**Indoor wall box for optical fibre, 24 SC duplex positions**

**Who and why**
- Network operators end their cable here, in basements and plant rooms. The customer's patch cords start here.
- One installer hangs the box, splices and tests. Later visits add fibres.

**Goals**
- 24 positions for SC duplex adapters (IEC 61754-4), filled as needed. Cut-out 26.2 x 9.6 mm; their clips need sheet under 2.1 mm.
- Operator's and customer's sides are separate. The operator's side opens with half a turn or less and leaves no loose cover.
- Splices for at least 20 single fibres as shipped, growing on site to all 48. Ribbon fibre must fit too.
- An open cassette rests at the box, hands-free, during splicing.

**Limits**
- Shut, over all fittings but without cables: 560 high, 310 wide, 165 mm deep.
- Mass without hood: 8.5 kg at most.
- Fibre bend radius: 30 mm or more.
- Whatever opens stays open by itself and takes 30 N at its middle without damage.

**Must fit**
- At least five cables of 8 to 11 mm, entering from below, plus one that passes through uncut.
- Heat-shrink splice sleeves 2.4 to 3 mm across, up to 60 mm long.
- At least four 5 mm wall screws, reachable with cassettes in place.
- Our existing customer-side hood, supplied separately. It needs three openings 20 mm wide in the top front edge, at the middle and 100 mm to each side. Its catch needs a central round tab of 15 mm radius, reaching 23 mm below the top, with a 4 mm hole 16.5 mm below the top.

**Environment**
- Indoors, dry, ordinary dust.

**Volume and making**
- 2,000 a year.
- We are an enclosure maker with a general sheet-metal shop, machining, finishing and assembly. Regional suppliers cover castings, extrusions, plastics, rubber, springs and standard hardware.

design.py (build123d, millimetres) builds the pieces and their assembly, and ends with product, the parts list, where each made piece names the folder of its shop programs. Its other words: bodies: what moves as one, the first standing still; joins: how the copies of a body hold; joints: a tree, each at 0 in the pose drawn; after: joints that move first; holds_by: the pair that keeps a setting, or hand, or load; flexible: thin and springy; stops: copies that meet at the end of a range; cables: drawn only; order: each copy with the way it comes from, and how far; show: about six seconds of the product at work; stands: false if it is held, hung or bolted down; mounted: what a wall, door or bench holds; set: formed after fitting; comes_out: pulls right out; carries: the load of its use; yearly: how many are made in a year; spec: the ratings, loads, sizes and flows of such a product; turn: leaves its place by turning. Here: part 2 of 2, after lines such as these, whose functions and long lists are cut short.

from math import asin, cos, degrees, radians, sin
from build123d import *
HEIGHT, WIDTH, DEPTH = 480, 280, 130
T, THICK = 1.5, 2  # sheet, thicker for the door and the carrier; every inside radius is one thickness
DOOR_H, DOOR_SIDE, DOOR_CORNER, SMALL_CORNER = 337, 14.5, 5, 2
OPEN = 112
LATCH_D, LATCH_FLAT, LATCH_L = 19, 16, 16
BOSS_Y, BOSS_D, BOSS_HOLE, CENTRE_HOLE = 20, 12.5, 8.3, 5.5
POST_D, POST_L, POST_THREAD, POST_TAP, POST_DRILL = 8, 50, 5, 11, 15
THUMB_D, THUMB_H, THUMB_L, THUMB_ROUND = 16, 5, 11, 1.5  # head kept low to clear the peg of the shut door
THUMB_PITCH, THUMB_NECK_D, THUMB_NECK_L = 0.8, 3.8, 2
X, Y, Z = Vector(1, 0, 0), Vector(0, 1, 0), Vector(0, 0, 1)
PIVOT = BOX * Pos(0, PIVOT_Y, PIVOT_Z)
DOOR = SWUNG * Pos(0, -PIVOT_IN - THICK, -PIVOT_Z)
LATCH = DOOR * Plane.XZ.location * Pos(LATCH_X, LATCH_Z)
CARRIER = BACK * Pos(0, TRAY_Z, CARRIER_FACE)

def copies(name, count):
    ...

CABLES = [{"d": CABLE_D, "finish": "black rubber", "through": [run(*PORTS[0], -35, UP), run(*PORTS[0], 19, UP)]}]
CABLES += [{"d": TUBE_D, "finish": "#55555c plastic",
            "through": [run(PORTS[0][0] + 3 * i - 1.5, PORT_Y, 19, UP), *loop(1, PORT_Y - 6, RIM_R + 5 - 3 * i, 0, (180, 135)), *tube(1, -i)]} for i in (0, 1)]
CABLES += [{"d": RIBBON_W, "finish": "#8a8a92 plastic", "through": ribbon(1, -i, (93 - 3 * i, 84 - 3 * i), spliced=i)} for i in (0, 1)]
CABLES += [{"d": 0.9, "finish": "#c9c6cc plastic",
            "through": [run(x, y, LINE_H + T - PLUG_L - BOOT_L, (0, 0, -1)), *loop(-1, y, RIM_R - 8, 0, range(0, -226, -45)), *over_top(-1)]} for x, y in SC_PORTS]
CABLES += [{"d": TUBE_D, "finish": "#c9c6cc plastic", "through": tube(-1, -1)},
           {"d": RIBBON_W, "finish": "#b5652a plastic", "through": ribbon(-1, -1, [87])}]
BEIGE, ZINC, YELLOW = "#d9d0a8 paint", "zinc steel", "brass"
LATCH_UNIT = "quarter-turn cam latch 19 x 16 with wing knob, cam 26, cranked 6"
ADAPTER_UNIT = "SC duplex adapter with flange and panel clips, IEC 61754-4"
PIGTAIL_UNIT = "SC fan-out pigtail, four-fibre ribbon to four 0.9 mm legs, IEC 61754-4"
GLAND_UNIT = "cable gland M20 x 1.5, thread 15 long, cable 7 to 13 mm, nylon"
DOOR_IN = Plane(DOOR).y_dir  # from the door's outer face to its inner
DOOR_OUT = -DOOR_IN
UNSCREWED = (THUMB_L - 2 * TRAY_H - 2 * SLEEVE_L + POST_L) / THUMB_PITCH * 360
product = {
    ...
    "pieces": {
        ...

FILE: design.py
        "Carrier": {"folder": "carrier", "material": "galvanised steel DX51D", "finish": ZINC},
        "Left hinge": {"folder": "left_hinge", "material": "mild steel S235", "finish": ZINC},
        "Right hinge": {"folder": "right_hinge", "material": "mild steel S235", "finish": ZINC},
        "Anchor link": {"folder": "anchor_link", "material": "steel DC01", "finish": ZINC},
        "Loop plate": {"folder": "loop_plate", "material": "steel DC01", "finish": BEIGE},
        "Clamp bar": {"folder": "clamp_bar", "material": "mild steel S235", "finish": ZINC},

        "Pivot rivet": {"folder": "pivot_rivet", "material": "cold-heading steel C10C", "finish": ZINC, "set": True},
        "Stop pin": {"folder": "stop_pin", "material": "cold-heading steel C10C", "finish": ZINC, "set": True},
        "Cassette": {"folder": "cassette", "material": "ABS", "finish": "white plastic"},
        "Splice holder": {"folder": "splice_holder", "material": "rubber EPDM", "finish": "white plastic"},
        "Pad": {"folder": "pad", "material": "foam", "finish": "black rubber"},
        "Post": {"folder": "post", "material": "free-cutting steel 11SMnPb30", "finish": ZINC},
        "Sleeve": {"folder": "sleeve", "material": "acetal (POM)", "finish": "white plastic"},
        "Thumb screw": {"folder": "thumb_screw", "material": "brass C360", "finish": "nickel",
                        "threads": [{"male": True, "d": POST_THREAD, "pitch": THUMB_PITCH, "from": [0, 0, -THUMB_NECK_L], "to": [0, 0, -THUMB_L]}]},
        "Back standoff": {"bought": "STANDOFF M4x12"},
        "Standoff": {"bought": "STANDOFF M4x10", "finish": YELLOW},
        "Pivot washer": {"bought": "plastic washer M8, 8.4 x 16 x 1, thin, nylon", "material": "pa66", "finish": "white nylon", "grams": 0.17},
        "Wave washer": {"bought": "wave spring washer DIN137 B 8.4 x 15 x 0.8, for M8", "material": "spring steel", "finish": "bright steel", "grams": 0.76},
        "Loop stud": {"bought": "STUD M4x10", "finish": BEIGE},
        "Loop nut": {"bought": "ISO10511 M4"},
        "Clamp screw": {"bought": "ISO7380 M4x16", "finish": ZINC},
        "Hinge stud": {"bought": "STUD M4x10"},
        "Hinge nut": {"bought": "ISO10511 M4"},
        "Link stud": {"bought": "STUD M4x10"},
        "Locating stud": {"bought": "STUD M5x20"},
        "Door peg": {"bought": "STUD M5x15", "finish": BEIGE},
        "Link nut": {"bought": "ISO10511 M4"},
        "Plate screw": {"bought": "ISO4762 M4x10", "finish": ZINC},
        "Post screw": {"bought": "ISO7045 M5x10"},
        "Panel screw": {"bought": "ISO7380 M4x6", "finish": ZINC},
        "Roof rivet": {"bought": "steel blind rivet 3.2 x 8, dome, zinc steel, grip 3 to 5", "material": "mild steel", "finish": ZINC, "grams": 0.8, "set": True},
        "Cover rivet": {"bought": "steel blind rivet 3.2 x 8, dome, zinc steel, grip 3 to 5", "material": "mild steel", "finish": ZINC, "grams": 0.8, "set": True},
        "Latch barrel": {"bought": LATCH_UNIT, "material": "zinc die-cast", "finish": "chrome", "grams": 18,
                         "threads": [{"male": True, "d": LATCH_D, "pitch": 1, "from": [0, 0, 0], "to": [0, 0, -LATCH_L]}]},
        "Latch nut": {"bought": LATCH_UNIT, "material": "zinc steel", "finish": YELLOW, "grams": 3,
                      "threads": [{"male": False, "d": LATCH_D, "pitch": 1, "from": [0, 0, 0], "to": [0, 0, 3]}]},
        "Latch knob": {"bought": LATCH_UNIT, "material": "zinc die-cast", "finish": "chrome", "grams": 26},
        "Latch cam": {"bought": LATCH_UNIT, "material": "zinc steel", "finish": YELLOW, "grams": 11},
        "Adapter": {"bought": ADAPTER_UNIT, "material": "PBT-GF30 V0", "finish": "#1f5fb0 plastic", "grams": 5},
        "Adapter clip": {"bought": ADAPTER_UNIT, "material": "stainless spring steel 301", "finish": "stainless steel", "grams": 0.2, "flexible": True},
        "Blank": {"bought": "clip-in blank for SC duplex cut-out 26.2 x 9.6", "material": "PA6", "finish": "#3c3e46 plastic", "grams": 1},
        "Dust cap": {"bought": "SC dust cap", "material": "LDPE", "finish": "#a9a9ad plastic", "grams": 0.6},
        "Plug": {"bought": PIGTAIL_UNIT, "material": "PBT", "finish": "#2468b8 plastic", "grams": 2},
        "Plug boot": {"bought": PIGTAIL_UNIT, "material": "TPE", "finish": "#c0182a plastic", "grams": 0.3},
        "Splice protector": {"bought": "heat-shrink splice protector 3 x 55, for a four-fibre ribbon", "material": "LDPE", "finish": "#4a4448 plastic", "grams": 0.5},  # polyolefin round a steel rod
        "Cable gland": {"bought": GLAND_UNIT, "material": "PA6", "finish": "#3c3e46 plastic", "grams": 14,
                        "threads": [{"male": True, "d": 20, "pitch": 1.5, "from": [0, 0, 0], "to": [0, 0, -14]}]},
        "Gland nut": {"bought": GLAND_UNIT, "material": "PA6", "finish": "#3c3e46 plastic", "grams": 2,
                      "threads": [{"male": False, "d": 20, "pitch": 1.5, "from": [0, 0, 0], "to": [0, 0, 6]}]},
    },
    "bodies": {
        "box": ["Body-1"],
        "door": ["Door-1", "Left hinge-1", "Right hinge-1", *copies("Hinge stud", 4), *copies("Hinge nut", 4), "Door peg-1", "Latch barrel-1", "Latch nut-1"],
        "knob": ["Latch knob-1", "Latch cam-1"],
        "thumb screw": ["Thumb screw-1"],
        "cassettes": [*copies("Cassette", 2), *copies("Pad", 4), *copies("Splice holder", 2), "Splice protector-1", *copies("Sleeve", 2)],
    },
    "joins": [
        ["Floor-1", "Body-1", "weld"],  # spot welds in the sills and the rear flange, not a seam
        # Studs and standoffs are clinched: the sheet flows into a groove under the head and locks them
        *[[c, "Body-1", "press"] for c in (*copies("Back standoff", 5), "Link stud-1")],
        *[[c, "Floor-1", "press"] for c in copies("Loop stud", 2)],
        *[[c, "Mounting plate-1", "press"] for c in copies("Standoff", 4)],
        ["Locating stud-1", "Carrier-1", "press"],
        *[[c, "Door-1", "press"] for c in (*copies("Hinge stud", 4), "Door peg-1")],
        *[[c, "Body-1", "stake"] for c in (*copies("Pivot rivet", 2), *copies("Stop pin", 2))],
        *[[c, "Adapter panel-1", "snap"] for c in (*copies("Adapter clip", 4), *copies("Blank", 22))],
        *[[f"Plug-{i + 1}", f"Adapter-{i // 2 + 1}", "snap"] for i in range(4)],
        *[[f"Dust cap-{i + 1}", f"Adapter-{i // 2 + 1}", "press"] for i in range(4)],
        *[[f"Pad-{i + 1}", f"Cassette-{i // 2 + 1}", "snap"] for i in range(4)],
        *[[f"Splice holder-{n}", f"Cassette-{n}", "glue"] for n in (1, 2)],  # self-adhesive
        ["Splice protector-1", "Splice holder-2", "clamp"],
    ],
    "joints": [
        {"name": "door", "type": "hinge", "on": "box", "moves": "door", "at": PIVOT.position, "axis": X, "range": [-OPEN, 0],
         "holds_by": ["Wave washer-1", "Left hinge-1"]},  # both pivots brake it as it sinks to its stops; the latch keeps it shut
        {"name": "latch", "type": "hinge", "on": "door", "moves": "knob", "at": LATCH.position, "axis": DOOR_OUT, "range": [0, 90], "after": {"door": -OPEN},
         "holds_by": ["Latch knob-1", "Latch barrel-1"]},  # its stops and friction are inside it; it turns with the door open too
        {"name": "thumb screw", "type": "screw", "on": "box", "moves": "thumb screw", "at": (CARRIER * Pos(0, BOSS_Y)).position, "axis": -Y, "pitch": THUMB_PITCH,
         "range": [0, UNSCREWED], "comes_out": True},
        {"name": "cassettes", "type": "slide", "on": "box", "moves": "cassettes", "at": CARRIER.position, "axis": -Y, "range": [0, POST_L],
         "after": {"thumb screw": UNSCREWED}, "comes_out": True},  # as one stack, though each also lifts off alone
    ],
    "stops": [
        {"joint": "door", "at": 0, "between": ["Left hinge-1", "Stop pin-1"]},
        {"joint": "door", "at": 0, "between": ["Right hinge-1", "Stop pin-2"]},
        {"joint": "door", "at": -OPEN, "between": ["Door-1", "Adapter panel-1"]},
    ],
    "cables": CABLES,
    "order": [
        {"put": ["Body-1"]},
        {"put": ["Floor-1"], "from": -Y, "travel": DEPTH},
        {"put": copies("Loop stud", 2), "from": Z, "travel": 15},
        {"put": copies("Back standoff", 5), "from": Y, "travel": 20},
        {"put": ["Link stud-1"], "from": -X, "travel": 15},
        *[{"put": [f"Stop pin-{n}"], "path": [way * 5, [0, 0, 20], [0, -40, 0]]} for n, way in ((1, X), (2, -X))],
        {"group": "plate", "steps": [{"put": ["Mounting plate-1"]}, {"put": copies("Standoff", 4), "from": Y, "travel": 15}]},
        {"put": ["@plate"], "path": [[0, -1, 0], [0, 0, HEIGHT]]},
        {"put": ["Plate screw-1"], "from": -Y, "travel": 20},
        {"group": "panel", "steps": [
            {"put": ["Adapter panel-1"]},
            {"put": ["Slot cover-1"], "from": Z, "travel": 20},
            {"put": copies("Cover rivet", 2), "from": -Z, "travel": 15}]},
        {"put": ["@panel"], "path": [[0, 0, 2], [0, -DEPTH, 0]]},
        {"put": copies("Panel screw", 4), "from": Z, "travel": 15},
        {"put": ["Roof-1"], "from": Z, "travel": 40},
        {"put": copies("Roof rivet", 3), "from": Y, "travel": 15},
        *[step for n, hinge, way in ((1, "Left hinge-1", X), (2, "Right hinge-1", -X)) for step in (
            {"group": f"pivot {n}", "steps": [{"put": [f"Pivot rivet-{n}"]},
                                              *[{"put": [c], "from": -way, "travel": 15} for c in (f"Wave washer-{n}", hinge, f"Pivot washer-{n}")]]},
            {"put": [f"@pivot {n}"], "turn": {"at": PIVOT.position, "axis": X, "angle": -60}, "path": [way * 2.2, [0, -40, 0]]})],
        {"put": ["Loop plate-1"], "from": -Z, "travel": 15},
        {"put": copies("Loop nut", 2), "from": -Z, "travel": 15},
        {"put": ["Clamp screw-1"], "from": -Y, "travel": 20},
        {"put": ["Clamp bar-1"], "from": Y, "travel": 20},
        {"put": ["Anchor link-1"], "from": X, "travel": 15},
        {"put": ["Link nut-1"], "from": X, "travel": 15},
        {"group": "door", "steps": [
            {"put": ["Door-1"]},
            {"put": [*copies("Hinge stud", 4), "Door peg-1"], "from": DOOR_OUT, "travel": 20},
            {"put": ["Latch barrel-1", "Latch knob-1"], "from": DOOR_OUT, "travel": 25},
            {"put": ["Latch nut-1"], "from": DOOR_IN, "travel": 25},
            {"put": ["Latch cam-1"], "from": DOOR_IN, "travel": 15}]},
        {"put": ["@door"], "from": DOOR_OUT, "travel": 40},
        {"put": copies("Hinge nut", 4), "from": DOOR_IN, "travel": 15},
        {"group": "carrier", "steps": [
            {"put": ["Carrier-1"]},
            {"put": ["Locating stud-1"], "from": Y, "travel": 25},
            {"put": ["Post-1"], "from": -Y, "travel": 15},
            {"put": ["Post screw-1"], "from": Y, "travel": 45}]},
        {"put": ["@carrier"], "from": -Y, "travel": DEPTH},
        {"put": copies("Plate screw", 5)[1:], "from": -Y, "travel": DEPTH},
        {"put": ["Cable gland-1"], "from": -Z, "travel": 25},
        {"put": ["Gland nut-1"], "from": Z, "travel": 15},
        *[{"put": [f"Adapter-{i + 1}", f"Adapter clip-{2 * i + 1}", f"Adapter clip-{2 * i + 2}"], "path": [[0, 0, 30], [0, -DEPTH, 0]]} for i in (0, 1)],
        {"put": copies("Blank", 22), "path": [[0, 0, 30], [0, -DEPTH, 0]]},
        {"put": copies("Dust cap", 4), "from": Z, "travel": 15},
        *[{"put": [f"Plug-{i + 1}", f"Plug boot-{i + 1}"], "path": [[0, 0, -50], [0, -DEPTH, 0]]} for i in range(4)],
        {"put": ["Cassette-1"], "from": -Y, "travel": 80},
        {"put": ["Splice holder-1", "Pad-1", "Pad-2"], "from": -Y, "travel": 80},
        {"put": ["Cassette-2"], "from": -Y, "travel": 70},
        {"put": ["Splice holder-2", "Pad-3", "Pad-4", "Sleeve-1"], "from": -Y, "travel": 70},
        {"put": ["Splice protector-1", "Sleeve-2"], "from": -Y, "travel": 70},

        {"put": ["Thumb screw-1"], "from": -Y, "travel": 40},
    ],
    "show": [
        {"move": {"door": -OPEN}, "seconds": 2},
        {"move": {"latch": 90}, "seconds": 1},
        {"move": {"latch": 0}, "seconds": 1},
        {"move": {"door": 0}, "seconds": 2},
    ],
    "carries": [{"on": ["Door-1"], "newtons": 30}],
    "spec": {"size": [WIDTH, None, None], "loads": [{"on": "Door-1", "newtons": 30, "way": -Z, "at": (DOOR * Pos(0, THICK, DOOR_H / 2)).position}]},
    "stands": False,
    "mounted": ["Body-1"],  # by five wall screws, which aren't drawn
}
